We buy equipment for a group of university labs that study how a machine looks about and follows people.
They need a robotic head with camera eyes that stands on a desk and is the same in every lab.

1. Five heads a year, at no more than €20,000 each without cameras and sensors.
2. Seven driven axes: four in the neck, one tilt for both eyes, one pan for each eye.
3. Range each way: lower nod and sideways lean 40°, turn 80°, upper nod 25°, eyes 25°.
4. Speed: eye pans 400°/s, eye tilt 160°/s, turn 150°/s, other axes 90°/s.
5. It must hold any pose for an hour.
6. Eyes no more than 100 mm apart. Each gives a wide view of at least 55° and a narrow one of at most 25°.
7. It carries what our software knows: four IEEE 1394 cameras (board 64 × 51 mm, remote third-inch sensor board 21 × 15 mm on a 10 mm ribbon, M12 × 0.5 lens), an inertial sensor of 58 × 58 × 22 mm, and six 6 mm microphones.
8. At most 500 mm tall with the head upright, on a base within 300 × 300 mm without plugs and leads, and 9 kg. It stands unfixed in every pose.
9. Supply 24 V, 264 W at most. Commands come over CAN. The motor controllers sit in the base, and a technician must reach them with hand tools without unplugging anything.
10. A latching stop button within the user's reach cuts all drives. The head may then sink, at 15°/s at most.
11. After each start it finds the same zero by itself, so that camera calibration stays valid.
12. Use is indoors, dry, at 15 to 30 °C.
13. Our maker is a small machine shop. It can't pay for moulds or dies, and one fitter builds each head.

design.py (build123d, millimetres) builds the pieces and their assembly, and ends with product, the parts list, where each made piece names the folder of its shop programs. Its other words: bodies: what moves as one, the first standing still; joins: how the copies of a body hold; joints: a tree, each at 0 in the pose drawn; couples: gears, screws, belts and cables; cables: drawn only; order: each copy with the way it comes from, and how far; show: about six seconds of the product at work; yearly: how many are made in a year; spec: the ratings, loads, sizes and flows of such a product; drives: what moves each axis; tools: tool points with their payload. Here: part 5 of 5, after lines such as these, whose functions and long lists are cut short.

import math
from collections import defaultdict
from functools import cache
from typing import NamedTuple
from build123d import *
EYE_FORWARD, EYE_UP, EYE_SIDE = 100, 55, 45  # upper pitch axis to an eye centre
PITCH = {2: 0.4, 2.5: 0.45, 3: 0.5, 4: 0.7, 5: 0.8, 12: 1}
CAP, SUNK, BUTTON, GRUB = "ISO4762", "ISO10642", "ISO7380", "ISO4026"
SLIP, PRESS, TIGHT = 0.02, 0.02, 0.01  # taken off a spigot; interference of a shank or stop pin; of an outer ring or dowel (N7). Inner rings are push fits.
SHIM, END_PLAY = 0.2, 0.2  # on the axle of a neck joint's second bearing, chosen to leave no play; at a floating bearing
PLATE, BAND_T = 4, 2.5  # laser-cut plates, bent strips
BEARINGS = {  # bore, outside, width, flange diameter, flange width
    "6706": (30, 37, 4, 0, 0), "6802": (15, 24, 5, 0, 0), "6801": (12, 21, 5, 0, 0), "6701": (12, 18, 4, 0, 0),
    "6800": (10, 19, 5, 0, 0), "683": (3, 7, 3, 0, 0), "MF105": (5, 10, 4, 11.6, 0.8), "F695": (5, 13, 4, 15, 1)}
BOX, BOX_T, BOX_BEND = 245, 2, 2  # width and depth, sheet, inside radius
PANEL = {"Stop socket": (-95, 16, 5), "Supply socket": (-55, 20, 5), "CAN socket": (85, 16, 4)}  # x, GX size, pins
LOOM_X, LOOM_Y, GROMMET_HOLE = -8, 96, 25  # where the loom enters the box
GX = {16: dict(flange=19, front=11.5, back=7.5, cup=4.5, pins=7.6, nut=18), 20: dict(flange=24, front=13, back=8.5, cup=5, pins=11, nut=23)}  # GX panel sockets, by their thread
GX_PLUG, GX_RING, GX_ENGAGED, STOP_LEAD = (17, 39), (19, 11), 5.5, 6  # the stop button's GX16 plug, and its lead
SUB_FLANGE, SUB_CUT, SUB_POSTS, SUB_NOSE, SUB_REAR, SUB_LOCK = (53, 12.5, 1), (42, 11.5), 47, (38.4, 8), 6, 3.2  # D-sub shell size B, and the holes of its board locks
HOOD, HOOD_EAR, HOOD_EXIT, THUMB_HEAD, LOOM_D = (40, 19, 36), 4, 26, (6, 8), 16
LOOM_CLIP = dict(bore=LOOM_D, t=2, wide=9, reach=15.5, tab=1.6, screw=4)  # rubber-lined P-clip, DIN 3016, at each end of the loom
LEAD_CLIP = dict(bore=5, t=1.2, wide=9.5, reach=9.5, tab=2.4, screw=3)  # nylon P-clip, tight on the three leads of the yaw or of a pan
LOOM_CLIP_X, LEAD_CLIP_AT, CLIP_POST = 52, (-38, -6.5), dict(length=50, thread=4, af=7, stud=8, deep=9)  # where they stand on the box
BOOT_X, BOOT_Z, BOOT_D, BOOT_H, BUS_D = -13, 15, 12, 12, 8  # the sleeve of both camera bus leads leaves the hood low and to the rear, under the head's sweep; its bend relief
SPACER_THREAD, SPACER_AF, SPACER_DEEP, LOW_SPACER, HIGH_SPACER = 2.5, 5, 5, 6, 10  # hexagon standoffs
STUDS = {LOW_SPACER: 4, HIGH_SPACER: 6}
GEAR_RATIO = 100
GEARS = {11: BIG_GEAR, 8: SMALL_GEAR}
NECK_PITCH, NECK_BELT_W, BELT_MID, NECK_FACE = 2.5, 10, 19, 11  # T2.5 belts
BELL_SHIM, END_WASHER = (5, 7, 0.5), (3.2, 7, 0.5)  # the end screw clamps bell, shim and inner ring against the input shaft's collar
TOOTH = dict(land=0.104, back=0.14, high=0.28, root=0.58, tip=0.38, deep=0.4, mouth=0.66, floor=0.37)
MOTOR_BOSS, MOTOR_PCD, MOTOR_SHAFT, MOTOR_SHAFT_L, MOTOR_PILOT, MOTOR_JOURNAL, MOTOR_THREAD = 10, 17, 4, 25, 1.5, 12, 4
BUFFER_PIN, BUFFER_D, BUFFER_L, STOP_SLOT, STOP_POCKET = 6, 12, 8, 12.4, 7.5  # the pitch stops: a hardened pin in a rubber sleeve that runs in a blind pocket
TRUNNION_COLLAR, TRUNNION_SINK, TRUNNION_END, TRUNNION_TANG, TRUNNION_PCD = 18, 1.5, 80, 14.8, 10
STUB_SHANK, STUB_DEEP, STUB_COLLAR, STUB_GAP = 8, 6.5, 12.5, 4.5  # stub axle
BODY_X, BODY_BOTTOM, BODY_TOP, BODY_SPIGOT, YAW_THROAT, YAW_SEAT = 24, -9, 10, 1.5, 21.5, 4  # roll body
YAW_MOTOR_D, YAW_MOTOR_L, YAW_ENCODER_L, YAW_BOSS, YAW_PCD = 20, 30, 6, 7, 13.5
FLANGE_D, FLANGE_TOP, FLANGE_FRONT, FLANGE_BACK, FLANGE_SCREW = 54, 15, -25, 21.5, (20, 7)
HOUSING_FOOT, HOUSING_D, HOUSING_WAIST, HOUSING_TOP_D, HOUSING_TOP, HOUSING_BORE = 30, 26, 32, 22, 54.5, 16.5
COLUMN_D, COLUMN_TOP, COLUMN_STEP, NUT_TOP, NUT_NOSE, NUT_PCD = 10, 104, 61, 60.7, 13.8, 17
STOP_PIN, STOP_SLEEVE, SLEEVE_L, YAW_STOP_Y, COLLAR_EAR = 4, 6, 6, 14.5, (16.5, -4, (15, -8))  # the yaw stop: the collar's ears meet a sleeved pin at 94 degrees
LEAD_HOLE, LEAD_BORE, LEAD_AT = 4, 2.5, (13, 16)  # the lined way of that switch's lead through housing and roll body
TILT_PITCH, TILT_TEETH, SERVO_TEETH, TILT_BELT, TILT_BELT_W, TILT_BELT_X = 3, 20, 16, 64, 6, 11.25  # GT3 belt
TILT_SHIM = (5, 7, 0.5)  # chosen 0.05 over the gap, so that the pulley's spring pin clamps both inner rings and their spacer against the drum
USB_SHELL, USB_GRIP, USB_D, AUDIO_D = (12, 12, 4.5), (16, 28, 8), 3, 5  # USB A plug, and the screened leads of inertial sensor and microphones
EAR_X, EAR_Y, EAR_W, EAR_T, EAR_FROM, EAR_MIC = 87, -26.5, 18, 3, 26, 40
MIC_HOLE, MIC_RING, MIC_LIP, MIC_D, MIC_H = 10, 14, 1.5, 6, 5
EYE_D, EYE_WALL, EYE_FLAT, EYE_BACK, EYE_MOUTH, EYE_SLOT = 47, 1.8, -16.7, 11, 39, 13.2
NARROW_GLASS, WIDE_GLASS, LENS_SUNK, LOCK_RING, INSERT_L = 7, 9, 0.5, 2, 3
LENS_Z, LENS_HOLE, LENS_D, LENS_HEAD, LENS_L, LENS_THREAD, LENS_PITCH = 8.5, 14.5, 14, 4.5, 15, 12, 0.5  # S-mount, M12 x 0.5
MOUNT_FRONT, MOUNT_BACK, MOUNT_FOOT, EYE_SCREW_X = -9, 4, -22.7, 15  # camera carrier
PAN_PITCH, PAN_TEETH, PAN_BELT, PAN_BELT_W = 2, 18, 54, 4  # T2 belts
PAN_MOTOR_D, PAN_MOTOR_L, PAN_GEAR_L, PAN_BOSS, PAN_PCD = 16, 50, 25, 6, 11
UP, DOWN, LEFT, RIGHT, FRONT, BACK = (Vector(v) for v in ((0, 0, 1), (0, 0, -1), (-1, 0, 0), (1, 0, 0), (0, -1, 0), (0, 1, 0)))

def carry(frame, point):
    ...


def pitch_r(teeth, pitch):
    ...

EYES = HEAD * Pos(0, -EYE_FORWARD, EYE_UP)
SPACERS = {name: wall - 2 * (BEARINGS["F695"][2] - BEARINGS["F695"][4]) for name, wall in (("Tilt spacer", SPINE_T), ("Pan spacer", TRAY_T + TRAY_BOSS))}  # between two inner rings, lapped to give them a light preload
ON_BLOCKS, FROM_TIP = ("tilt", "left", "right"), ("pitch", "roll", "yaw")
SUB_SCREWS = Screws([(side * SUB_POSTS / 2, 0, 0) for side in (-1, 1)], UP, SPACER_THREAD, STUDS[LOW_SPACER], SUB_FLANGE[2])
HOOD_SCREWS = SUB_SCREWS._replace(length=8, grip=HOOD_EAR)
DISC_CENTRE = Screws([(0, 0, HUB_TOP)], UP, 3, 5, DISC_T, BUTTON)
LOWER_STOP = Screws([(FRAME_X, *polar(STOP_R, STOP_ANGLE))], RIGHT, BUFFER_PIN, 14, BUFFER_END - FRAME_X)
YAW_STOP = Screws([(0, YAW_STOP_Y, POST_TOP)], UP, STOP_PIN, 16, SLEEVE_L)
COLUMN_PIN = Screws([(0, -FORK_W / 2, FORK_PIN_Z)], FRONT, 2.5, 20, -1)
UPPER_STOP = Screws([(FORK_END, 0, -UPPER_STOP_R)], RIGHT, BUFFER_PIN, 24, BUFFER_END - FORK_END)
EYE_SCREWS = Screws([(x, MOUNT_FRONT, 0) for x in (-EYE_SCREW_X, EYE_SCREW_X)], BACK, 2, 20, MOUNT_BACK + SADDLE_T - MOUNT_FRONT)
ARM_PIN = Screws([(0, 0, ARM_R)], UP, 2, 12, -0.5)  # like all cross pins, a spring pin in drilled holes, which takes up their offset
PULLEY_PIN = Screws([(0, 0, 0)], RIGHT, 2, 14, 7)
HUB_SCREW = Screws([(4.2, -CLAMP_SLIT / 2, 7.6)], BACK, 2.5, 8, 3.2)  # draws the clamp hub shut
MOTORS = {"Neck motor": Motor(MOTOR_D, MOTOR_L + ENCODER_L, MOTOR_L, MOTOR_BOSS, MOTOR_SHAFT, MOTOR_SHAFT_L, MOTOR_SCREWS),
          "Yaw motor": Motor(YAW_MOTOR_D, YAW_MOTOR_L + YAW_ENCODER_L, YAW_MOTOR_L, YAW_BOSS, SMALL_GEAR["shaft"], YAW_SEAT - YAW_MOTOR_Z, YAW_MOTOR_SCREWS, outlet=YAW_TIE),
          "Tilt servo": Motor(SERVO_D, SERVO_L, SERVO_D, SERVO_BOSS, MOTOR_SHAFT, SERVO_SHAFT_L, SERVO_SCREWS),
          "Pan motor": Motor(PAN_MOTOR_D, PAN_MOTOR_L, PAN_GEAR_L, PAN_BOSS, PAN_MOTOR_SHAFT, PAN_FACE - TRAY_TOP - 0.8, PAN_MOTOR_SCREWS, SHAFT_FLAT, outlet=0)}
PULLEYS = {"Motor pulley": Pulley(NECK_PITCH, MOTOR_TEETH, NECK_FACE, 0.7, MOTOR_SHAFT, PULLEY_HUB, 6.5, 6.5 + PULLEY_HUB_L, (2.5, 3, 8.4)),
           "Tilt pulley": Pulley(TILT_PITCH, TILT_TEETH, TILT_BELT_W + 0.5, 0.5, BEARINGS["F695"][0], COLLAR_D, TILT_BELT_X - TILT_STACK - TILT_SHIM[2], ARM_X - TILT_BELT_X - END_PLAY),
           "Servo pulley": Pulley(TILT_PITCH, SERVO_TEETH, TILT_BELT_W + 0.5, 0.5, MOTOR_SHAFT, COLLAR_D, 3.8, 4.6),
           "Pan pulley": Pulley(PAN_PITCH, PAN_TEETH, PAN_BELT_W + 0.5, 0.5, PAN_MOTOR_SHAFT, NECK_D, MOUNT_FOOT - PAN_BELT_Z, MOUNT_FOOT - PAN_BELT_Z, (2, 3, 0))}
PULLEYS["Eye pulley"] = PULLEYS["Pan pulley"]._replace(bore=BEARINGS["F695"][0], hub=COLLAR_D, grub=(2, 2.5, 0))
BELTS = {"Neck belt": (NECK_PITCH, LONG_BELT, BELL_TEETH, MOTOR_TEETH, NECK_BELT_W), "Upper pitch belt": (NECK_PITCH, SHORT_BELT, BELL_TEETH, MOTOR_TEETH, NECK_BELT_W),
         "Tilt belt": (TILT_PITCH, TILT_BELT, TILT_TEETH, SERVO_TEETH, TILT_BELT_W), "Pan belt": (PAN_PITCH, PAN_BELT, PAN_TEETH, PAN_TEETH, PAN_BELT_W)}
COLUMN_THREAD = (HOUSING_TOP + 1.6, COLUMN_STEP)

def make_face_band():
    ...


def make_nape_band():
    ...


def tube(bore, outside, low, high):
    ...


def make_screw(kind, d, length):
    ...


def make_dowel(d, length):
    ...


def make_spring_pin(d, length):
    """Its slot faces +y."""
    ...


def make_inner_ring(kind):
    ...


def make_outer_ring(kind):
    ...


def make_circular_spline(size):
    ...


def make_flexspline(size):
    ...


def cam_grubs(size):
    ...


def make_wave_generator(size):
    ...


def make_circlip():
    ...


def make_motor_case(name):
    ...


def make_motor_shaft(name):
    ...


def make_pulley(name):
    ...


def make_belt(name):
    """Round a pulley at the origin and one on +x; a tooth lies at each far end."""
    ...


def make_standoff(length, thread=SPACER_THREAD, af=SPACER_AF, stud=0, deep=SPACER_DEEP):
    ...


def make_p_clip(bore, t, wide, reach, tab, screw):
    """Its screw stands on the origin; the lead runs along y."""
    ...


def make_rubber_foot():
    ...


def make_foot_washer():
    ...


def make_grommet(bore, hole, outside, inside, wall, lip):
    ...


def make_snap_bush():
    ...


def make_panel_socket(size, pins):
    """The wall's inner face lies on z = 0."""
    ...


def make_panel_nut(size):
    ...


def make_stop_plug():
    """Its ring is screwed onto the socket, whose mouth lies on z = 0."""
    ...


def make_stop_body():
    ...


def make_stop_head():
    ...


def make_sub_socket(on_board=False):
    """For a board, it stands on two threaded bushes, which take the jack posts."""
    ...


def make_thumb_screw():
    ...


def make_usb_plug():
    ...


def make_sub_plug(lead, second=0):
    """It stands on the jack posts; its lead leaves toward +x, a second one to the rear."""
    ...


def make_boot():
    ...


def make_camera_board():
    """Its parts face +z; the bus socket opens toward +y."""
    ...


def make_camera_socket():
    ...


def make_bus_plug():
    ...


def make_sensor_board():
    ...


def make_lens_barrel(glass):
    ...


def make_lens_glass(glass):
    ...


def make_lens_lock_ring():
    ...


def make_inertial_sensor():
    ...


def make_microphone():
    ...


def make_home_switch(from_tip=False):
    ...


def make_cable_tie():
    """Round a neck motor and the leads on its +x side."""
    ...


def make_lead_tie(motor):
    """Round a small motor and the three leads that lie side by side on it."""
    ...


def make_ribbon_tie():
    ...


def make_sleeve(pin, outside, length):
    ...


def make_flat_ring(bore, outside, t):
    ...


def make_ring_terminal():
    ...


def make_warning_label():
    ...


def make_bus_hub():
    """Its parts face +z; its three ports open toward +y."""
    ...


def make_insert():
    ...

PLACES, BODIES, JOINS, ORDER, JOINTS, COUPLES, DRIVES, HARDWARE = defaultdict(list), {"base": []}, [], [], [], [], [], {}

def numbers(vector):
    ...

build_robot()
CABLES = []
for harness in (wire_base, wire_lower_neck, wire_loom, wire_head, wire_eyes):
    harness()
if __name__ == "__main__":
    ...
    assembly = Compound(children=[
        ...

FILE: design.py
        *[at * make_nape_band() for at in PLACES["Nape band"]],  # Nape band
        *[at * make_face_band() for at in PLACES["Face band"]],  # Face band
        *[at * make_circular_spline(8) for at in PLACES["Yaw circular spline"]],  # Yaw circular spline
        *[at * make_flexspline(8) for at in PLACES["Yaw flexspline"]],  # Yaw flexspline
        *[at * make_inner_ring("6801") for at in PLACES["Bearing 6801 inner ring"]],  # Bearing 6801 inner ring
        *[at * make_outer_ring("6801") for at in PLACES["Bearing 6801 outer ring"]],  # Bearing 6801 outer ring
        *[at * make_inner_ring("6701") for at in PLACES["Bearing 6701 inner ring"]],  # Bearing 6701 inner ring
        *[at * make_outer_ring("6701") for at in PLACES["Bearing 6701 outer ring"]],  # Bearing 6701 outer ring
        *[at * make_home_switch() for at in PLACES["Home switch"]],  # Home switch
        *[at * make_motor_case("Yaw motor") for at in PLACES["Yaw motor"]],  # Yaw motor
        *[at * make_motor_shaft("Yaw motor") for at in PLACES["Yaw motor shaft"]],  # Yaw motor shaft
        *[at * make_wave_generator(8) for at in PLACES["Yaw wave generator"]],  # Yaw wave generator
        *[at * make_flexspline(11) for at in PLACES["Flexspline"]],  # Flexspline
        *[at * make_inner_ring("6706") for at in PLACES["Bearing 6706 inner ring"]],  # Bearing 6706 inner ring
        *[at * make_outer_ring("6706") for at in PLACES["Bearing 6706 outer ring"]],  # Bearing 6706 outer ring
        *[at * make_flat_ring(BEARINGS["6800"][0], STUB_COLLAR, SHIM) for at in PLACES["Shim 6800"]],  # Shim 6800
        *[at * make_inner_ring("6800") for at in PLACES["Bearing 6800 inner ring"]],  # Bearing 6800 inner ring
        *[at * make_outer_ring("6800") for at in PLACES["Bearing 6800 outer ring"]],  # Bearing 6800 outer ring
        *[at * make_home_switch(from_tip=True) for at in PLACES["Roll home switch"]],  # Roll home switch
        *[at * make_home_switch(from_tip=True) for at in PLACES["Pitch home switch"]],  # Pitch home switch
        *[at * make_home_switch(from_tip=True) for at in PLACES["Yaw home switch"]],  # Yaw home switch
        *[at * make_dowel(STOP_PIN, YAW_STOP.length) for at in PLACES["Stop pin 16"]],  # Stop pin 16
        *[at * make_sleeve(STOP_PIN, STOP_SLEEVE, SLEEVE_L) for at in PLACES["Stop sleeve"]],  # Stop sleeve
        *[at * make_dowel(BUFFER_PIN, LOWER_STOP.length) for at in PLACES["Buffer pin 14"]],  # Buffer pin 14
        *[at * make_dowel(BUFFER_PIN, UPPER_STOP.length) for at in PLACES["Buffer pin 24"]],  # Buffer pin 24
        *[at * make_sleeve(BUFFER_PIN, BUFFER_D, BUFFER_L) for at in PLACES["Buffer sleeve"]],  # Buffer sleeve
        *[at * make_inner_ring("683") for at in PLACES["Bearing 683 inner ring"]],  # Bearing 683 inner ring
        *[at * make_outer_ring("683") for at in PLACES["Bearing 683 outer ring"]],  # Bearing 683 outer ring
        *[at * make_circular_spline(11) for at in PLACES["Circular spline"]],  # Circular spline
        *[at * make_wave_generator(11) for at in PLACES["Wave generator"]],  # Wave generator
        *[at * make_circlip() for at in PLACES["Circlip"]],  # Circlip
        *[at * make_inner_ring("MF105") for at in PLACES["Bearing MF105 inner ring"]],  # Bearing MF105 inner ring
        *[at * make_outer_ring("MF105") for at in PLACES["Bearing MF105 outer ring"]],  # Bearing MF105 outer ring
        *[at * make_flat_ring(*BELL_SHIM) for at in PLACES["Bell shim"]],  # Bell shim
        *[at * make_flat_ring(*END_WASHER) for at in PLACES["End washer"]],  # End washer
        *[at * make_flat_ring(BEARINGS["6802"][0], TRUNNION_COLLAR, SHIM) for at in PLACES["Shim 6802"]],  # Shim 6802
        *[at * make_inner_ring("6802") for at in PLACES["Bearing 6802 inner ring"]],  # Bearing 6802 inner ring
        *[at * make_outer_ring("6802") for at in PLACES["Bearing 6802 outer ring"]],  # Bearing 6802 outer ring
        *[at * make_motor_case("Neck motor") for at in PLACES["Neck motor"]],  # Neck motor
        *[at * make_motor_shaft("Neck motor") for at in PLACES["Neck motor shaft"]],  # Neck motor shaft
        *[at * make_pulley("Motor pulley") for at in PLACES["Motor pulley"]],  # Motor pulley
        *[at * make_cable_tie() for at in PLACES["Cable tie"]],  # Cable tie
        *[at * make_lead_tie(YAW_MOTOR_D) for at in PLACES["Yaw cable tie"]],  # Yaw cable tie
        *[at * make_lead_tie(PAN_MOTOR_D) for at in PLACES["Pan cable tie"]],  # Pan cable tie
        *[at * make_ribbon_tie() for at in PLACES["Ribbon tie"]],  # Ribbon tie
        *[at * make_belt("Neck belt") for at in PLACES["Neck belt"]],  # Neck belt
        *[at * make_grommet(19, GROMMET_HOLE, 31, 31, BOX_T, 2) for at in PLACES["Grommet"]],  # Grommet
        *[at * make_snap_bush() for at in PLACES["Snap bush"]],  # Snap bush
        *[at * make_panel_socket(*PANEL["Supply socket"][1:]) for at in PLACES["Supply socket"]],  # Supply socket
        *[at * make_panel_nut(20) for at in PLACES["Supply socket nut"]],  # Supply socket nut
        *[at * make_panel_nut(16) for at in PLACES["Socket nut"]],  # Socket nut
        *[at * make_panel_socket(*PANEL["CAN socket"][1:]) for at in PLACES["CAN socket"]],  # CAN socket
        *[at * make_panel_socket(*PANEL["Stop socket"][1:]) for at in PLACES["Stop socket"]],  # Stop socket
        *[at * make_stop_plug() for at in PLACES["Stop plug"]],  # Stop plug
        *[at * make_stop_body() for at in PLACES["Stop button body"]],  # Stop button body
        *[at * make_stop_head() for at in PLACES["Stop button head"]],  # Stop button head
        *[at * make_rubber_foot() for at in PLACES["Rubber foot"]],  # Rubber foot
        *[at * make_foot_washer() for at in PLACES["Rubber foot washer"]],  # Rubber foot washer
        *[at * make_ring_terminal() for at in PLACES["Earth terminal"]],  # Earth terminal
        *[at * make_warning_label() for at in PLACES["Warning label"]],  # Warning label
        *[at * make_standoff(6) for at in PLACES["Standoff 6"]],  # Standoff 6
        *[at * make_sub_socket() for at in PLACES["Loom socket"]],  # Loom socket
        *[at * make_sub_socket(on_board=True) for at in PLACES["Head socket"]],  # Head socket
        *[at * make_thumb_screw() for at in PLACES["Thumb screw"]],  # Thumb screw
        *[at * make_p_clip(**LOOM_CLIP) for at in PLACES["Loom clip"]],  # Loom clip
        *[at * make_p_clip(**LEAD_CLIP) for at in PLACES["Lead clip"]],  # Lead clip
        *[at * tube(LEAD_BORE, LEAD_HOLE + 5 * PRESS, 0, FLANGE_TOP - BODY_BOTTOM) for at in PLACES["Lead bush"]],  # Lead bush
        *[at * make_standoff(**CLIP_POST) for at in PLACES["Clip post"]],  # Clip post
        *[at * make_sub_plug(LOOM_D, BUS_D) for at in PLACES["Base loom plug"]],  # Base loom plug
        *[at * make_boot() for at in PLACES["Bend relief"]],  # Bend relief
        *[at * make_belt("Upper pitch belt") for at in PLACES["Upper pitch belt"]],  # Upper pitch belt
        *[at * make_inner_ring("F695") for at in PLACES["Bearing F695 inner ring"]],  # Bearing F695 inner ring
        *[at * make_outer_ring("F695") for at in PLACES["Bearing F695 outer ring"]],  # Bearing F695 outer ring
        *[at * make_flat_ring(*BELL_SHIM[:2], SPACERS["Tilt spacer"]) for at in PLACES["Tilt spacer"]],  # Tilt spacer
        *[at * make_grommet(MIC_D - 0.2, MIC_HOLE, MIC_RING, MIC_HOLE + 1.5, EAR_T, MIC_LIP) for at in PLACES["Ear microphone ring"]],  # Ear microphone ring
        *[at * make_microphone() for at in PLACES["Microphone"]],  # Microphone
        *[at * make_sub_plug(LOOM_D) for at in PLACES["Loom plug"]],  # Loom plug
        *[at * make_pulley("Tilt pulley") for at in PLACES["Tilt pulley"]],  # Tilt pulley
        *[at * make_flat_ring(*TILT_SHIM) for at in PLACES["Tilt shim"]],  # Tilt shim
        *[at * make_motor_case("Tilt servo") for at in PLACES["Tilt servo"]],  # Tilt servo
        *[at * make_motor_shaft("Tilt servo") for at in PLACES["Tilt servo shaft"]],  # Tilt servo shaft
        *[at * make_pulley("Servo pulley") for at in PLACES["Servo pulley"]],  # Servo pulley
        *[at * make_belt("Tilt belt") for at in PLACES["Tilt belt"]],  # Tilt belt
        *[at * make_flat_ring(*BELL_SHIM[:2], SPACERS["Pan spacer"]) for at in PLACES["Pan spacer"]],  # Pan spacer
        *[at * make_pulley("Eye pulley") for at in PLACES["Eye pulley"]],  # Eye pulley
        *[at * make_motor_case("Pan motor") for at in PLACES["Pan motor"]],  # Pan motor
        *[at * make_motor_shaft("Pan motor") for at in PLACES["Pan motor shaft"]],  # Pan motor shaft
        *[at * make_pulley("Pan pulley") for at in PLACES["Pan pulley"]],  # Pan pulley
        *[at * make_belt("Pan belt") for at in PLACES["Pan belt"]],  # Pan belt
        *[at * make_lens_barrel(NARROW_GLASS) for at in PLACES["Narrow lens"]],  # Narrow lens
        *[at * make_lens_glass(NARROW_GLASS) for at in PLACES["Narrow lens glass"]],  # Narrow lens glass
        *[at * make_lens_lock_ring() for at in PLACES["Lens lock ring"]],  # Lens lock ring
        *[at * make_sensor_board() for at in PLACES["Sensor board"]],  # Sensor board
        *[at * make_lens_barrel(WIDE_GLASS) for at in PLACES["Wide lens"]],  # Wide lens
        *[at * make_lens_glass(WIDE_GLASS) for at in PLACES["Wide lens glass"]],  # Wide lens glass
        *[at * make_insert() for at in PLACES["Insert"]],  # Insert
        *[at * make_camera_board() for at in PLACES["Camera board"]],  # Camera board
        *[at * make_camera_socket() for at in PLACES["Camera socket"]],  # Camera socket
        *[at * make_bus_plug() for at in PLACES["Bus plug"]],  # Bus plug
        *[at * make_standoff(10) for at in PLACES["Standoff 10"]],  # Standoff 10
        *[at * make_bus_hub() for at in PLACES["Bus hub"]],  # Bus hub
        *[at * make_camera_socket() for at in PLACES["Hub socket"]],  # Hub socket
        *[at * make_inertial_sensor() for at in PLACES["Inertial sensor"]],  # Inertial sensor
        *[at * make_grommet(MIC_D - 0.2, MIC_HOLE, MIC_RING, MIC_HOLE + 1.5, BAND_T, MIC_LIP) for at in PLACES["Microphone ring"]],  # Microphone ring
        *[at * make_sub_plug(AUDIO_D) for at in PLACES["Computer plug"]],  # Computer plug
        *[at * make_usb_plug() for at in PLACES["USB plug"]],  # USB plug
        *[at * make_screw(BUTTON, 3, 4) for at in PLACES["Button screw M3x4"]],  # Button screw M3x4
        *[at * make_screw(BUTTON, 3, 5) for at in PLACES["Button screw M3x5"]],  # Button screw M3x5
        *[at * make_screw(BUTTON, 3, 8) for at in PLACES["Button screw M3x8"]],  # Button screw M3x8
        *[at * make_screw(CAP, 2.5, 10) for at in PLACES["Cap screw M2.5x10"]],  # Cap screw M2.5x10
        *[at * make_screw(CAP, 2.5, 12) for at in PLACES["Cap screw M2.5x12"]],  # Cap screw M2.5x12
        *[at * make_screw(CAP, 2.5, 16) for at in PLACES["Cap screw M2.5x16"]],  # Cap screw M2.5x16
        *[at * make_screw(CAP, 2.5, 20) for at in PLACES["Cap screw M2.5x20"]],  # Cap screw M2.5x20
        *[at * make_screw(CAP, 2.5, 5) for at in PLACES["Cap screw M2.5x5"]],  # Cap screw M2.5x5
        *[at * make_screw(CAP, 2.5, 6) for at in PLACES["Cap screw M2.5x6"]],  # Cap screw M2.5x6
        *[at * make_screw(CAP, 2.5, 8) for at in PLACES["Cap screw M2.5x8"]],  # Cap screw M2.5x8
        *[at * make_screw(CAP, 2, 16) for at in PLACES["Cap screw M2x16"]],  # Cap screw M2x16
        *[at * make_screw(CAP, 2, 20) for at in PLACES["Cap screw M2x20"]],  # Cap screw M2x20
        *[at * make_screw(CAP, 2, 5) for at in PLACES["Cap screw M2x5"]],  # Cap screw M2x5
        *[at * make_screw(CAP, 2, 6) for at in PLACES["Cap screw M2x6"]],  # Cap screw M2x6
        *[at * make_screw(CAP, 3, 10) for at in PLACES["Cap screw M3x10"]],  # Cap screw M3x10
        *[at * make_screw(CAP, 3, 8) for at in PLACES["Cap screw M3x8"]],  # Cap screw M3x8
        *[at * make_screw(CAP, 4, 10) for at in PLACES["Cap screw M4x10"]],  # Cap screw M4x10
        *[at * make_screw(CAP, 4, 12) for at in PLACES["Cap screw M4x12"]],  # Cap screw M4x12
        *[at * make_screw(CAP, 4, 6) for at in PLACES["Cap screw M4x6"]],  # Cap screw M4x6
        *[at * make_screw(CAP, 4, 8) for at in PLACES["Cap screw M4x8"]],  # Cap screw M4x8
        *[at * make_screw(CAP, 5, 20) for at in PLACES["Cap screw M5x20"]],  # Cap screw M5x20
        *[at * make_screw(SUNK, 2.5, 10) for at in PLACES["Countersunk screw M2.5x10"]],  # Countersunk screw M2.5x10
        *[at * make_screw(SUNK, 2.5, 12) for at in PLACES["Countersunk screw M2.5x12"]],  # Countersunk screw M2.5x12
        *[at * make_screw(SUNK, 2.5, 5) for at in PLACES["Countersunk screw M2.5x5"]],  # Countersunk screw M2.5x5
        *[at * make_screw(SUNK, 2.5, 6) for at in PLACES["Countersunk screw M2.5x6"]],  # Countersunk screw M2.5x6
        *[at * make_screw(SUNK, 2.5, 8) for at in PLACES["Countersunk screw M2.5x8"]],  # Countersunk screw M2.5x8
        *[at * make_screw(SUNK, 2, 5) for at in PLACES["Countersunk screw M2x5"]],  # Countersunk screw M2x5
        *[at * make_screw(SUNK, 3, 10) for at in PLACES["Countersunk screw M3x10"]],  # Countersunk screw M3x10
        *[at * make_dowel(2.5, 16) for at in PLACES["Dowel 2.5x16"]],  # Dowel 2.5x16
        *[at * make_dowel(2.5, 8) for at in PLACES["Dowel 2.5x8"]],  # Dowel 2.5x8
        *[at * make_dowel(2, 6) for at in PLACES["Dowel 2x6"]],  # Dowel 2x6
        *[at * make_dowel(2, 8) for at in PLACES["Dowel 2x8"]],  # Dowel 2x8
        *[at * make_dowel(3, 10) for at in PLACES["Dowel 3x10"]],  # Dowel 3x10
        *[at * make_dowel(4, 16) for at in PLACES["Dowel 4x16"]],  # Dowel 4x16
        *[at * make_spring_pin(2, 12) for at in PLACES["Spring pin 2x12"]],  # Spring pin 2x12
        *[at * make_spring_pin(2, 14) for at in PLACES["Spring pin 2x14"]],  # Spring pin 2x14
        *[at * make_spring_pin(2.5, 20) for at in PLACES["Spring pin 2.5x20"]],  # Spring pin 2.5x20
        *[at * make_screw(GRUB, 2.5, 3) for at in PLACES["Set screw M2.5x3"]],  # Set screw M2.5x3
        *[at * make_screw(GRUB, 2.5, 4) for at in PLACES["Set screw M2.5x4"]],  # Set screw M2.5x4
        *[at * make_screw(GRUB, 2.5, 6) for at in PLACES["Set screw M2.5x6"]],  # Set screw M2.5x6
        *[at * make_screw(GRUB, 2, 2.5) for at in PLACES["Set screw M2x2.5"]],  # Set screw M2x2.5
        *[at * make_screw(GRUB, 2, 3) for at in PLACES["Set screw M2x3"]],  # Set screw M2x3
    ])


# ================================================================ product
ALUMINIUM, SHEET, STAINLESS, STEEL = "aluminium 6061-T6", "aluminium 5052-H32", "stainless steel 303", "mild steel S235"
MADE = {
    (ALUMINIUM, "aluminium"): ["Neck foot", "Yoke bar", "Gear cheek", "Bearing cheek", "Pitch motor plate", "Gimbal gear side", "Gimbal trunnion side", "Gimbal front", "Gimbal rear",
                               "Roll motor shelf", "Roll body", "Yaw motor flange", "Column housing", "Gear cover", "Bell pulley", "Motor holder", "Hand knob", "Side disc", "Neck fork",
                               "Head gear cheek", "Head bearing cheek", "Upper motor plate", "Head plate", "Spine", "Brow plate", "Servo plate", "Tilt arm", "Tilt plate", "Pan bridge",
                               "Stop post", "Stop collar", "Switch block", "Doubler"],
    (ALUMINIUM, "#4d6272 paint"): ["Board carrier"],
    (SHEET, "#4d6272 paint"): ["Sensor shelf"],
    (ALUMINIUM, "black anodised aluminium"): ["Camera carrier"],
    (SHEET, "aluminium"): ["Base box", "Loom bracket", "Homing disc", "Homing flag", "Face band", "Nape band", "Ear bracket"],
    (STAINLESS, "stainless steel"): ["Output cup", "Clamp ring", "Input shaft", "Stub axle", "Trunnion", "Column", "Column spacer", "Locknut", "Yaw clamp washer", "Tilt shaft", "Pan pin"],
    (STEEL, "zinc steel"): ["Floor plate"],
    ("rubber", "black rubber"): ["Stop pad", "Roll pad"],
    ("PA12", "white plastic"): ["Eyeball"],
    ("PA12", "black plastic"): ["Ribbon saddle", "Ribbon spacer", "Ribbon clamp"],
    ("FR4", "green"): ["Motor controller", "Power board", "Head board"]}


def thread(d, start, end, male=False, pitch=None):
    return {"male": male, "d": d, "pitch": pitch or PITCH[d], "from": numbers(start), "to": numbers(end)}


def bought(name, material, finish, grams, *threads, **words):
    return {"bought": name, "material": material, "finish": finish, "grams": grams, **({"threads": list(threads)} if threads else {}), **words}


def motor_pieces(piece, name, finish, grams, shaft):
    screws = MOTORS[piece].screws
    return {piece: bought(name, "steel", finish, grams, *[thread(screws.d, p[:2], (*p[:2], -MOTOR_THREAD)) for p in screws.points]),
            f"{piece} shaft": bought(name, "stainless steel", "bright steel", shaft)}

def gear_pieces(prefix, size, torque, grams, option=""):
    name, gear = f"strain wave reducer, cup component set {size}, {GEAR_RATIO} to 1, {torque} N m{option}", GEARS[size]
    grubs = [thread(2, at.position, carry(at, (0, 0, (gear["hub"] - gear["shaft"]) / 2))) for at in cam_grubs(size)]
    return {f"{prefix}circular spline".capitalize(): bought(name, "cast iron", "grey steel", grams[0]),
            f"{prefix}flexspline".capitalize(): bought(name, "alloy steel", "bright steel", grams[1], flexible=True),
            f"{prefix}wave generator".capitalize(): bought(name, "bearing steel", "bright steel", grams[2], *grubs)}


def bearing_pieces(kind, grams=None):
    bore, outside, width, flange, _ = BEARINGS[kind]
    name = f"{'flanged' if flange else 'thin section'} ball bearing {kind} ZZ, {bore} x {outside} x {width}"
    return {f"Bearing {kind} {part} ring": bought(name, "bearing steel", "bright steel", round(share * grams, 2)) if grams else {"bought": f"BEARING {kind}"} for part, share in (("inner", 0.35), ("outer", 0.65))}


PROFILES = {NECK_PITCH: "T2.5", TILT_PITCH: "GT3", PAN_PITCH: "T2"}


def pulley_piece(piece, grams, hub="", *threads):
    pulley = PULLEYS[piece]
    if pulley.grub:
        outside = pulley.hub / 2 if pulley.grub[2] else pitch_r(pulley.teeth, pulley.pitch) - (TOOTH["land"] + TOOTH["deep"]) * pulley.pitch
        threads = [thread(pulley.grub[0], pulley.grub_at.position, (outside, 0, pulley.grub[2]))]
    return {piece: bought(f"flanged timing pulley {PROFILES[pulley.pitch]}, {pulley.teeth} teeth, bore {pulley.bore}{hub}", "aluminium", "aluminium", grams, *threads)}


def belt_piece(piece, finish, grams):
    pitch, teeth, _, _, width = BELTS[piece]
    return {piece: bought(f"timing belt {PROFILES[pitch]}, {width} wide, endless, {pitch * teeth:g} long, {teeth} teeth, polyurethane with steel cords", "rubber", finish, grams, flexible=True)}


def lens_pieces(piece, focal):
    name = f"S-mount lens M12 x 0.5, {focal} mm, f/2"
    return {piece: bought(name, "aluminium", "#16141c plastic", 4, thread(LENS_THREAD, (0, 0, -LENS_HEAD), (0, 0, -LENS_L), True, LENS_PITCH)), f"{piece} glass": bought(name, "glass", "#1d1a30 plastic", 0.25)}


CAMERA_NAME, HUB_NAME = "IEEE 1394 board camera, 640 x 480, 12 V 1.5 W", "IEEE 1394 hub board, three ports of 6 poles, 12 V 0.5 W"
STOP_NAME, FOOT_NAME = "emergency stop station 68 x 68 x 53, 40 mm head, twist release, 2 NC", "rubber foot 20 x 12, screw hole M4, 9 kg"
PIECES = {name: {"folder": name.lower().replace(" ", "_"), "material": material, "finish": finish} for (material, finish), names in MADE.items() for name in names}
PIECES["Column"]["threads"] = [thread(12, (0, 0, COLUMN_THREAD[0]), (0, 0, COLUMN_THREAD[1]), True)]
PIECES["Camera carrier"]["threads"] = [thread(LENS_THREAD, (0, MOUNT_FRONT, z), (0, MOUNT_BACK, z), pitch=LENS_PITCH) for z in (-LENS_Z, LENS_Z)]
PIECES["Locknut"]["threads"] = [thread(12, (0, 0, HOUSING_TOP), (0, 0, NUT_TOP))]
PIECES |= {piece: {"bought": name} for piece, name in HARDWARE.items()}
PIECES |= motor_pieces("Neck motor", "brushed DC motor 24 mm, 24 V 20 W, 26 mN m, with 500-line encoder and index", "black paint", 132, 3.6)
PIECES |= motor_pieces("Yaw motor", "brushed DC motor 20 mm, 24 V 10 W, 12 mN m, with 512-line encoder and index", "black paint", 58, 1.2)
PIECES |= motor_pieces("Tilt servo", "DC servo unit 20 mm, 24 V 5 W, strain wave gearbox 50 to 1, 0.4 N m, with encoder and index", "dark grey paint", 68, 2.4)
PIECES |= motor_pieces("Pan motor", "DC gear motor 16 mm, 24 V 2 W, backlash-free gearbox 76 to 1, 0.1 N m, flatted shaft, with 512-line encoder and index", "nickel", 43, 1.3)
PIECES |= gear_pieces("", 11, 5, (25, 10, 15), ", output boss drilled for six M2.5 and a dowel") | gear_pieces("yaw ", 8, 2.4, (13, 5.1, 7.8))
for kind, grams in (("6706", 8.5), ("6802", None), ("6801", None), ("6701", 3.1), ("6800", None), ("683", None), ("MF105", 1.3), ("F695", 2.8)):
    PIECES |= bearing_pieces(kind, grams)
PIECES |= pulley_piece("Motor pulley", 18) | pulley_piece("Pan pulley", 1.2) | pulley_piece("Eye pulley", 1.1) | pulley_piece("Tilt pulley", 4.9, f", cross hole {PULLEY_PIN.d}")
PIECES |= pulley_piece("Servo pulley", 5, ", clamp hub", thread(HUB_SCREW.d, HUB_SCREW.points[0], HUB_SCREW.at(HUB_SCREW.grip - HUB_SCREW.length)[0]))
PIECES |= belt_piece("Neck belt", "#8f2f3a rubber", 4) | belt_piece("Upper pitch belt", "#4a4f4c rubber", 3.5) | belt_piece("Tilt belt", "grey rubber", 1.6) | belt_piece("Pan belt", "grey rubber", 0.5)
PIECES |= lens_pieces("Narrow lens", 12) | lens_pieces("Wide lens", 4)
PIECES |= {f"Standoff {length}": bought(f"male-female hexagon standoff M{SPACER_THREAD} x {length} + {stud}, {SPACER_AF} across flats", "brass", "nickel", round(0.17 * length, 1),
                                        thread(SPACER_THREAD, (0, 0, 0), (0, 0, -stud), True), thread(SPACER_THREAD, (0, 0, length), (0, 0, length - SPACER_DEEP))) for length, stud in STUDS.items()}
PIECES |= {f"{use} pin {pin.length}": bought(f"hardened dowel pin {pin.d} m6 x {pin.length}, steel, ISO 8734", "hardened steel, 60 HRC", "ground steel", round(0.0061 * pin.d ** 2 * pin.length, 1))
           for use, pin in (("Stop", YAW_STOP), ("Buffer", LOWER_STOP), ("Buffer", UPPER_STOP))}
PIECES |= {f"Shim {kind}": bought(f"precision shim ring {BEARINGS[kind][0]} x {collar} x {SHIM}, from a set of 0.1 to 0.4", "spring steel", "bright steel", 0.1) for kind, collar in (("6800", STUB_COLLAR), ("6802", TRUNNION_COLLAR))}
PIECES |= {f"Spring pin {pin.d}x{pin.length}": bought(f"slotted spring pin ISO 8752 {pin.d} x {pin.length}, heavy duty, {shear} kN", "spring steel", "oiled spring steel", round(0.0037 * pin.d ** 2 * pin.length, 2), flexible=True)
           for pin, shear in ((ARM_PIN, 2.82), (PULLEY_PIN, 2.82), (COLUMN_PIN, 4.38))}
PIECES |= {f"{axis.capitalize()} home switch": bought(f"reflective optical switch with locating peg and Schmitt trigger, senses from its tip at 0.5 to 7 mm, 5 V 20 mA, lead {lead} long", "pbt", "black plastic", 0.6) for axis, lead in zip(FROM_TIP, (300, 500, 600))}
PIECES |= {name: bought(f"precision shaft spacer {BELL_SHIM[0]} x {BELL_SHIM[1]} x {length}", "stainless steel", "bright steel", round(0.15 * length, 2)) for name, length in SPACERS.items()}
PIECES |= {piece: bought(f"GX aviation connector, {size} mm panel socket, {pins} pins, 125 V, {amps} A a pin", "zinc alloy, nickel plated", "nickel", grams, thread(size, (0, 0, 0), (0, 0, GX[size]["front"]), True, 1))
           for (piece, (_, size, pins)), amps, grams in zip(PANEL.items(), (5, 7, 5), (12, 19, 12))}
PIECES |= {piece: bought(f"panel nut M{size} x 1, {GX[size]['nut']} across flats", "brass", "nickel", grams, thread(size, (0, 0, BOX_T), (0, 0, BOX_T + 2), pitch=1))
           for piece, size, grams in (("Socket nut", 16, 1.4), ("Supply socket nut", 20, 2.4))}
PIECES |= dict.fromkeys(("Cable tie", "Yaw cable tie", "Pan cable tie", "Ribbon tie"), bought("cable tie 2.5 x 160, nylon, 80 N", "pa66", "natural white nylon", 0.3, flexible=True))
PIECES |= {
    "Stop plug": bought("GX aviation connector, 16 mm cable plug, 5 poles, 125 V, 5 A", "zinc alloy, nickel plated", "nickel", 20, thread(16, (0, 0, -GX_ENGAGED), (0, 0, 0), pitch=1)),
    "Stop button body": bought(STOP_NAME, "pc", "yellow plastic", 165),
    "Stop button head": bought(STOP_NAME, "pa6", "red plastic", 18),
    "Loom clip": bought("rubber-lined P-clip, DIN 3016, for 16 mm, band 9, hole M4", "zinc steel", "black rubber", 6),
    "Lead bush": bought("silicone sleeving 2.5 x 4, cut 24 long", "silicone", "black rubber", 0.3),
    "Lead clip": bought("nylon P-clip for 5 mm, hole M3", "pa66", "black plastic", 0.6),
    "Clip post": bought("male-female hexagon standoff M{thread} x {length} + {stud}, {af} across flats".format(**CLIP_POST), "brass", "nickel", 18,
                        thread(CLIP_POST["thread"], (0, 0, 0), DOWN * CLIP_POST["stud"], True), thread(CLIP_POST["thread"], UP * CLIP_POST["length"], UP * (CLIP_POST["length"] - CLIP_POST["deep"]))),
    "Thumb screw": bought("knurled thumb screw for a D-sub hood, M2.5 x 8", "brass", "nickel", 2, thread(HOOD_SCREWS.d, (0, 0, 0), DOWN * HOOD_SCREWS.length, True)),
    "Rubber foot": bought(FOOT_NAME, "rubber", "black rubber", 3.4),
    "Rubber foot washer": bought(FOOT_NAME, "zinc steel", "zinc steel", 0.6),
    "Grommet": bought("rubber grommet for a 25 mm hole, 25 x 19, 2 mm panel", "rubber", "black rubber", 3, flexible=True),
    "Snap bush": bought("nylon snap bush for a 14 mm hole, bore 12.5, 8 mm panel", "pa66", "black plastic", 0.5, flexible=True),
    "Microphone ring": bought("rubber holder for a 6 mm microphone, 10 mm hole, 2.5 mm panel", "rubber", "black rubber", 0.6, flexible=True),
    "Ear microphone ring": bought("rubber holder for a 6 mm microphone, 10 mm hole, 3 mm panel", "rubber", "black rubber", 0.6, flexible=True),
    "Microphone": bought("electret microphone capsule 6 x 5, solder pads, -42 dB, 2 V", "aluminium", "aluminium", 0.35),
    "Circlip": bought("shaft circlip DIN 471 5 x 0.6, groove 4.8 x 0.7", "spring steel", "blackened spring steel", 0.09, flexible=True),
    "Stop sleeve": bought("rubber buffer sleeve 4 x 6 x 6, 90 Shore A", "rubber", "black rubber", 0.1),
    "Buffer sleeve": bought("rubber buffer sleeve 6 x 12 x 8, 90 Shore A", "rubber", "black rubber", 0.8),
    "Bell shim": bought("precision shim ring 5 x 7 x 0.5", "spring steel", "bright steel", 0.07),
    "Tilt shim": bought("precision shim ring 5 x 7 x 0.5, from a set of 0.3 to 1 in steps of 0.05", "spring steel", "bright steel", 0.07),
    "End washer": {"bought": f"ISO7089 M{DISC_CENTRE.d}"},
    "Earth terminal": bought("bare ring terminal 2.5 mm2, M4", "copper, tinned", "tin", 1.2),
    "Warning label": bought("self-adhesive warning triangle, crushing of hands, ISO 7010 W024, side 25", "pvc", "yellow plastic", 0.1),
    "Lens lock ring": bought("lock ring for an S-mount lens, M12 x 0.5", "aluminium", "black anodised aluminium", 0.2, thread(LENS_THREAD, (0, 0, 0), (0, 0, LOCK_RING), pitch=LENS_PITCH)),
    "Insert": {"bought": f"INSERT M{EYE_SCREWS.d}x{INSERT_L}"},
    "Home switch": bought("reflective optical switch with locating peg and Schmitt trigger, senses at 0.5 to 7 mm, 5 V 20 mA, with lead", "pbt", "black plastic", 0.6),
    "Bus hub": bought(HUB_NAME, "FR4", "#1f2b26 plastic", 7),
    "Hub socket": bought(HUB_NAME, "steel", "nickel", 2.5),
    "Inertial sensor": bought("inertial measurement unit, 58 x 58 x 22, USB, 5 V 0.4 W", "abs", "#f2400f plastic", 50),
    "Camera board": bought(CAMERA_NAME, "FR4", "#1f2b26 plastic", 20),
    "Camera socket": bought(CAMERA_NAME, "steel", "nickel", 4),
    "Sensor board": bought("remote sensor board for a board camera, CCD of a third of an inch, 5 V", "FR4", "#1f2b26 plastic", 2),
    "Bus plug": bought("IEEE 1394 plug, 6 poles, moulded on its lead", "pvc", "white plastic", 6),
    "Computer plug": bought("D-sub plug, shell size B, 25 poles, wired to AES59 for balanced audio, in a hood with side exit", "abs", "#1a1a1c plastic", 32),
    "USB plug": bought("USB A plug, moulded on its lead", "pvc", "black plastic", 7),
    "Head socket": bought("D-sub socket, shell size B, 44 poles, 3 A, upright for a board, with threaded bushes", "steel, tinned", "tin", 14,
                          *[thread(SUB_SCREWS.d, p, p + DOWN * SUB_REAR) for p in SUB_SCREWS.at(SUB_FLANGE[2])]),
    "Loom socket": bought("D-sub socket, shell size B, 44 poles, 3 A, removable crimp contacts", "steel", "nickel", 12),
    "Loom plug": bought("D-sub plug, shell size B, 44 poles, 3 A, in a hood with side exit", "abs", "#1a1a1c plastic", 32),
    "Base loom plug": bought("D-sub plug, shell size B, 44 poles, 3 A, in a hood with side and rear exits", "abs", "#1a1a1c plastic", 32),
    "Bend relief": bought("bend relief for an 8 mm lead", "rubber", "black rubber", 1)}

product = {
    "name": "Seven-axis camera head",
    "yearly": 5,
    "pieces": PIECES,
    "bodies": BODIES,
    "joins": JOINS,
    "joints": sorted(JOINTS, key=lambda joint: ("base", "gimbal", "roll body", "column", "head", "tilt frame").index(joint["on"])),
    "couples": COUPLES,
    "drives": DRIVES,
    "tools": [{"on": f"Camera carrier-{k}", "at": numbers(carry(EYES, (x, EYE_FLAT, 0))), "payload_kg": 0} for k, x in ((1, -EYE_SIDE), (2, EYE_SIDE))],
    # Rails:
    #   24 V from an outside supply of 15 A enters by the five-pin GX20 socket, two pins of 7 A for each pole, and goes to the power board; the fifth pin earths the doubler.
    #   Logic, 24 V 0.3 A behind a 1 A fuse, a diode and hold-up capacitors: each controller makes 5 V and 3.3 V of it, for its processor, encoders and home switches. It stays on when the drives are stopped.
    #   Motors, 24 V, 10.5 A with all seven at their peak, both pitches and roll untrimmed, behind a 12.5 A fuse, the main relay and its precharge, which a PTC cuts off if the rail is shorted; then 8, 4 and 1 A fuses for the three controllers.
    #   Stop button, two circuits, on its own lead: one contact breaks the main relay's coil; the other breaks ENABLE, and a relay in each channel takes the motor off its bridge and shorts it.
    #   Four single wires of 1 mm2, good for 15 A, take motors (6.8 A at most), ground, logic and ENABLE to each controller, which watches both circuits and waits for a new command after a stop.
    #   Cameras and hubs, 12 V 0.3 A on each of two IEEE 1394 leads, and the inertial sensor, 5 V on its USB lead, are fed by the computer.
    #   Microphones: the head board's amplifiers, on the right pan encoder's 5 V, give six balanced line signals to the computer's audio interface.
    # Loom, 44 poles: motors 10, encoders 20, home switches 12, screen 2, pole for pole from the head board to the controllers.
    #   The two camera buses, USB and audio are screened leads of their own, which share the loom's sleeve and pass its plugs by.
    # Channels, each a 6 A bridge of 0.2 ohm with current sense and a fault line, an encoder and a switch input, and a trimmer for its peak current, set with the floor off. Both pitches and roll are set to 1.4 A, for 4 N m; their 2.8 A below is untrimmed. The other axes are set to the peaks below:
    #   controller 1: lower pitch and roll (2.8 A) through the arch of the foot, yaw (1.2 A) through the grommet;
    #   controller 2: upper pitch (2.8 A) and eye tilt (0.6 A); controller 3: both pans (0.13 A); these four through the grommet and the loom.
    #   A blocked axis gets its peak for 2 s, then its rated current, and is switched off if it still doesn't follow. A bridge's fault line drops its controller's relays, which stay off until a new command.
    # No axis has a holding brake. After a stop or without power the shorted motors brake, and a leaning head sinks onto its buffers at 13 degrees a second at most.
    # Each axis homes on the edge of its switch, then on the index of its encoder that lies nearest to the count stored at calibration. CAN runs from the four-pin socket through all three controllers.
    "cables": CABLES,
    "order": ORDER,
    "show": [
        {"move": {"left pan": -25, "right pan": -25, "eye tilt": -15}, "seconds": 0.4},
        {"move": {"yaw": -50, "upper pitch": 15, "left pan": 0, "right pan": 0, "eye tilt": 0}, "seconds": 1.1},
        {"move": {"left pan": 28, "right pan": 28, "eye tilt": 20}, "seconds": 0.4},
        {"move": {"yaw": 45, "roll": 18, "lower pitch": -22, "upper pitch": -18, "left pan": 0, "right pan": 0, "eye tilt": 0}, "seconds": 1.4},
        {"move": {"left pan": 14, "right pan": -14, "eye tilt": 12}, "seconds": 0.5},
        {"move": {"yaw": 0, "roll": -18, "lower pitch": 15, "upper pitch": 10, "eye tilt": -10}, "seconds": 1.3},
        {"move": {"roll": 0, "lower pitch": 0, "upper pitch": 0, "eye tilt": 0, "left pan": 0, "right pan": 0}, "seconds": 0.9}],
    "spec": {"volts": 24, "watts": 264, "grams": 7500}}
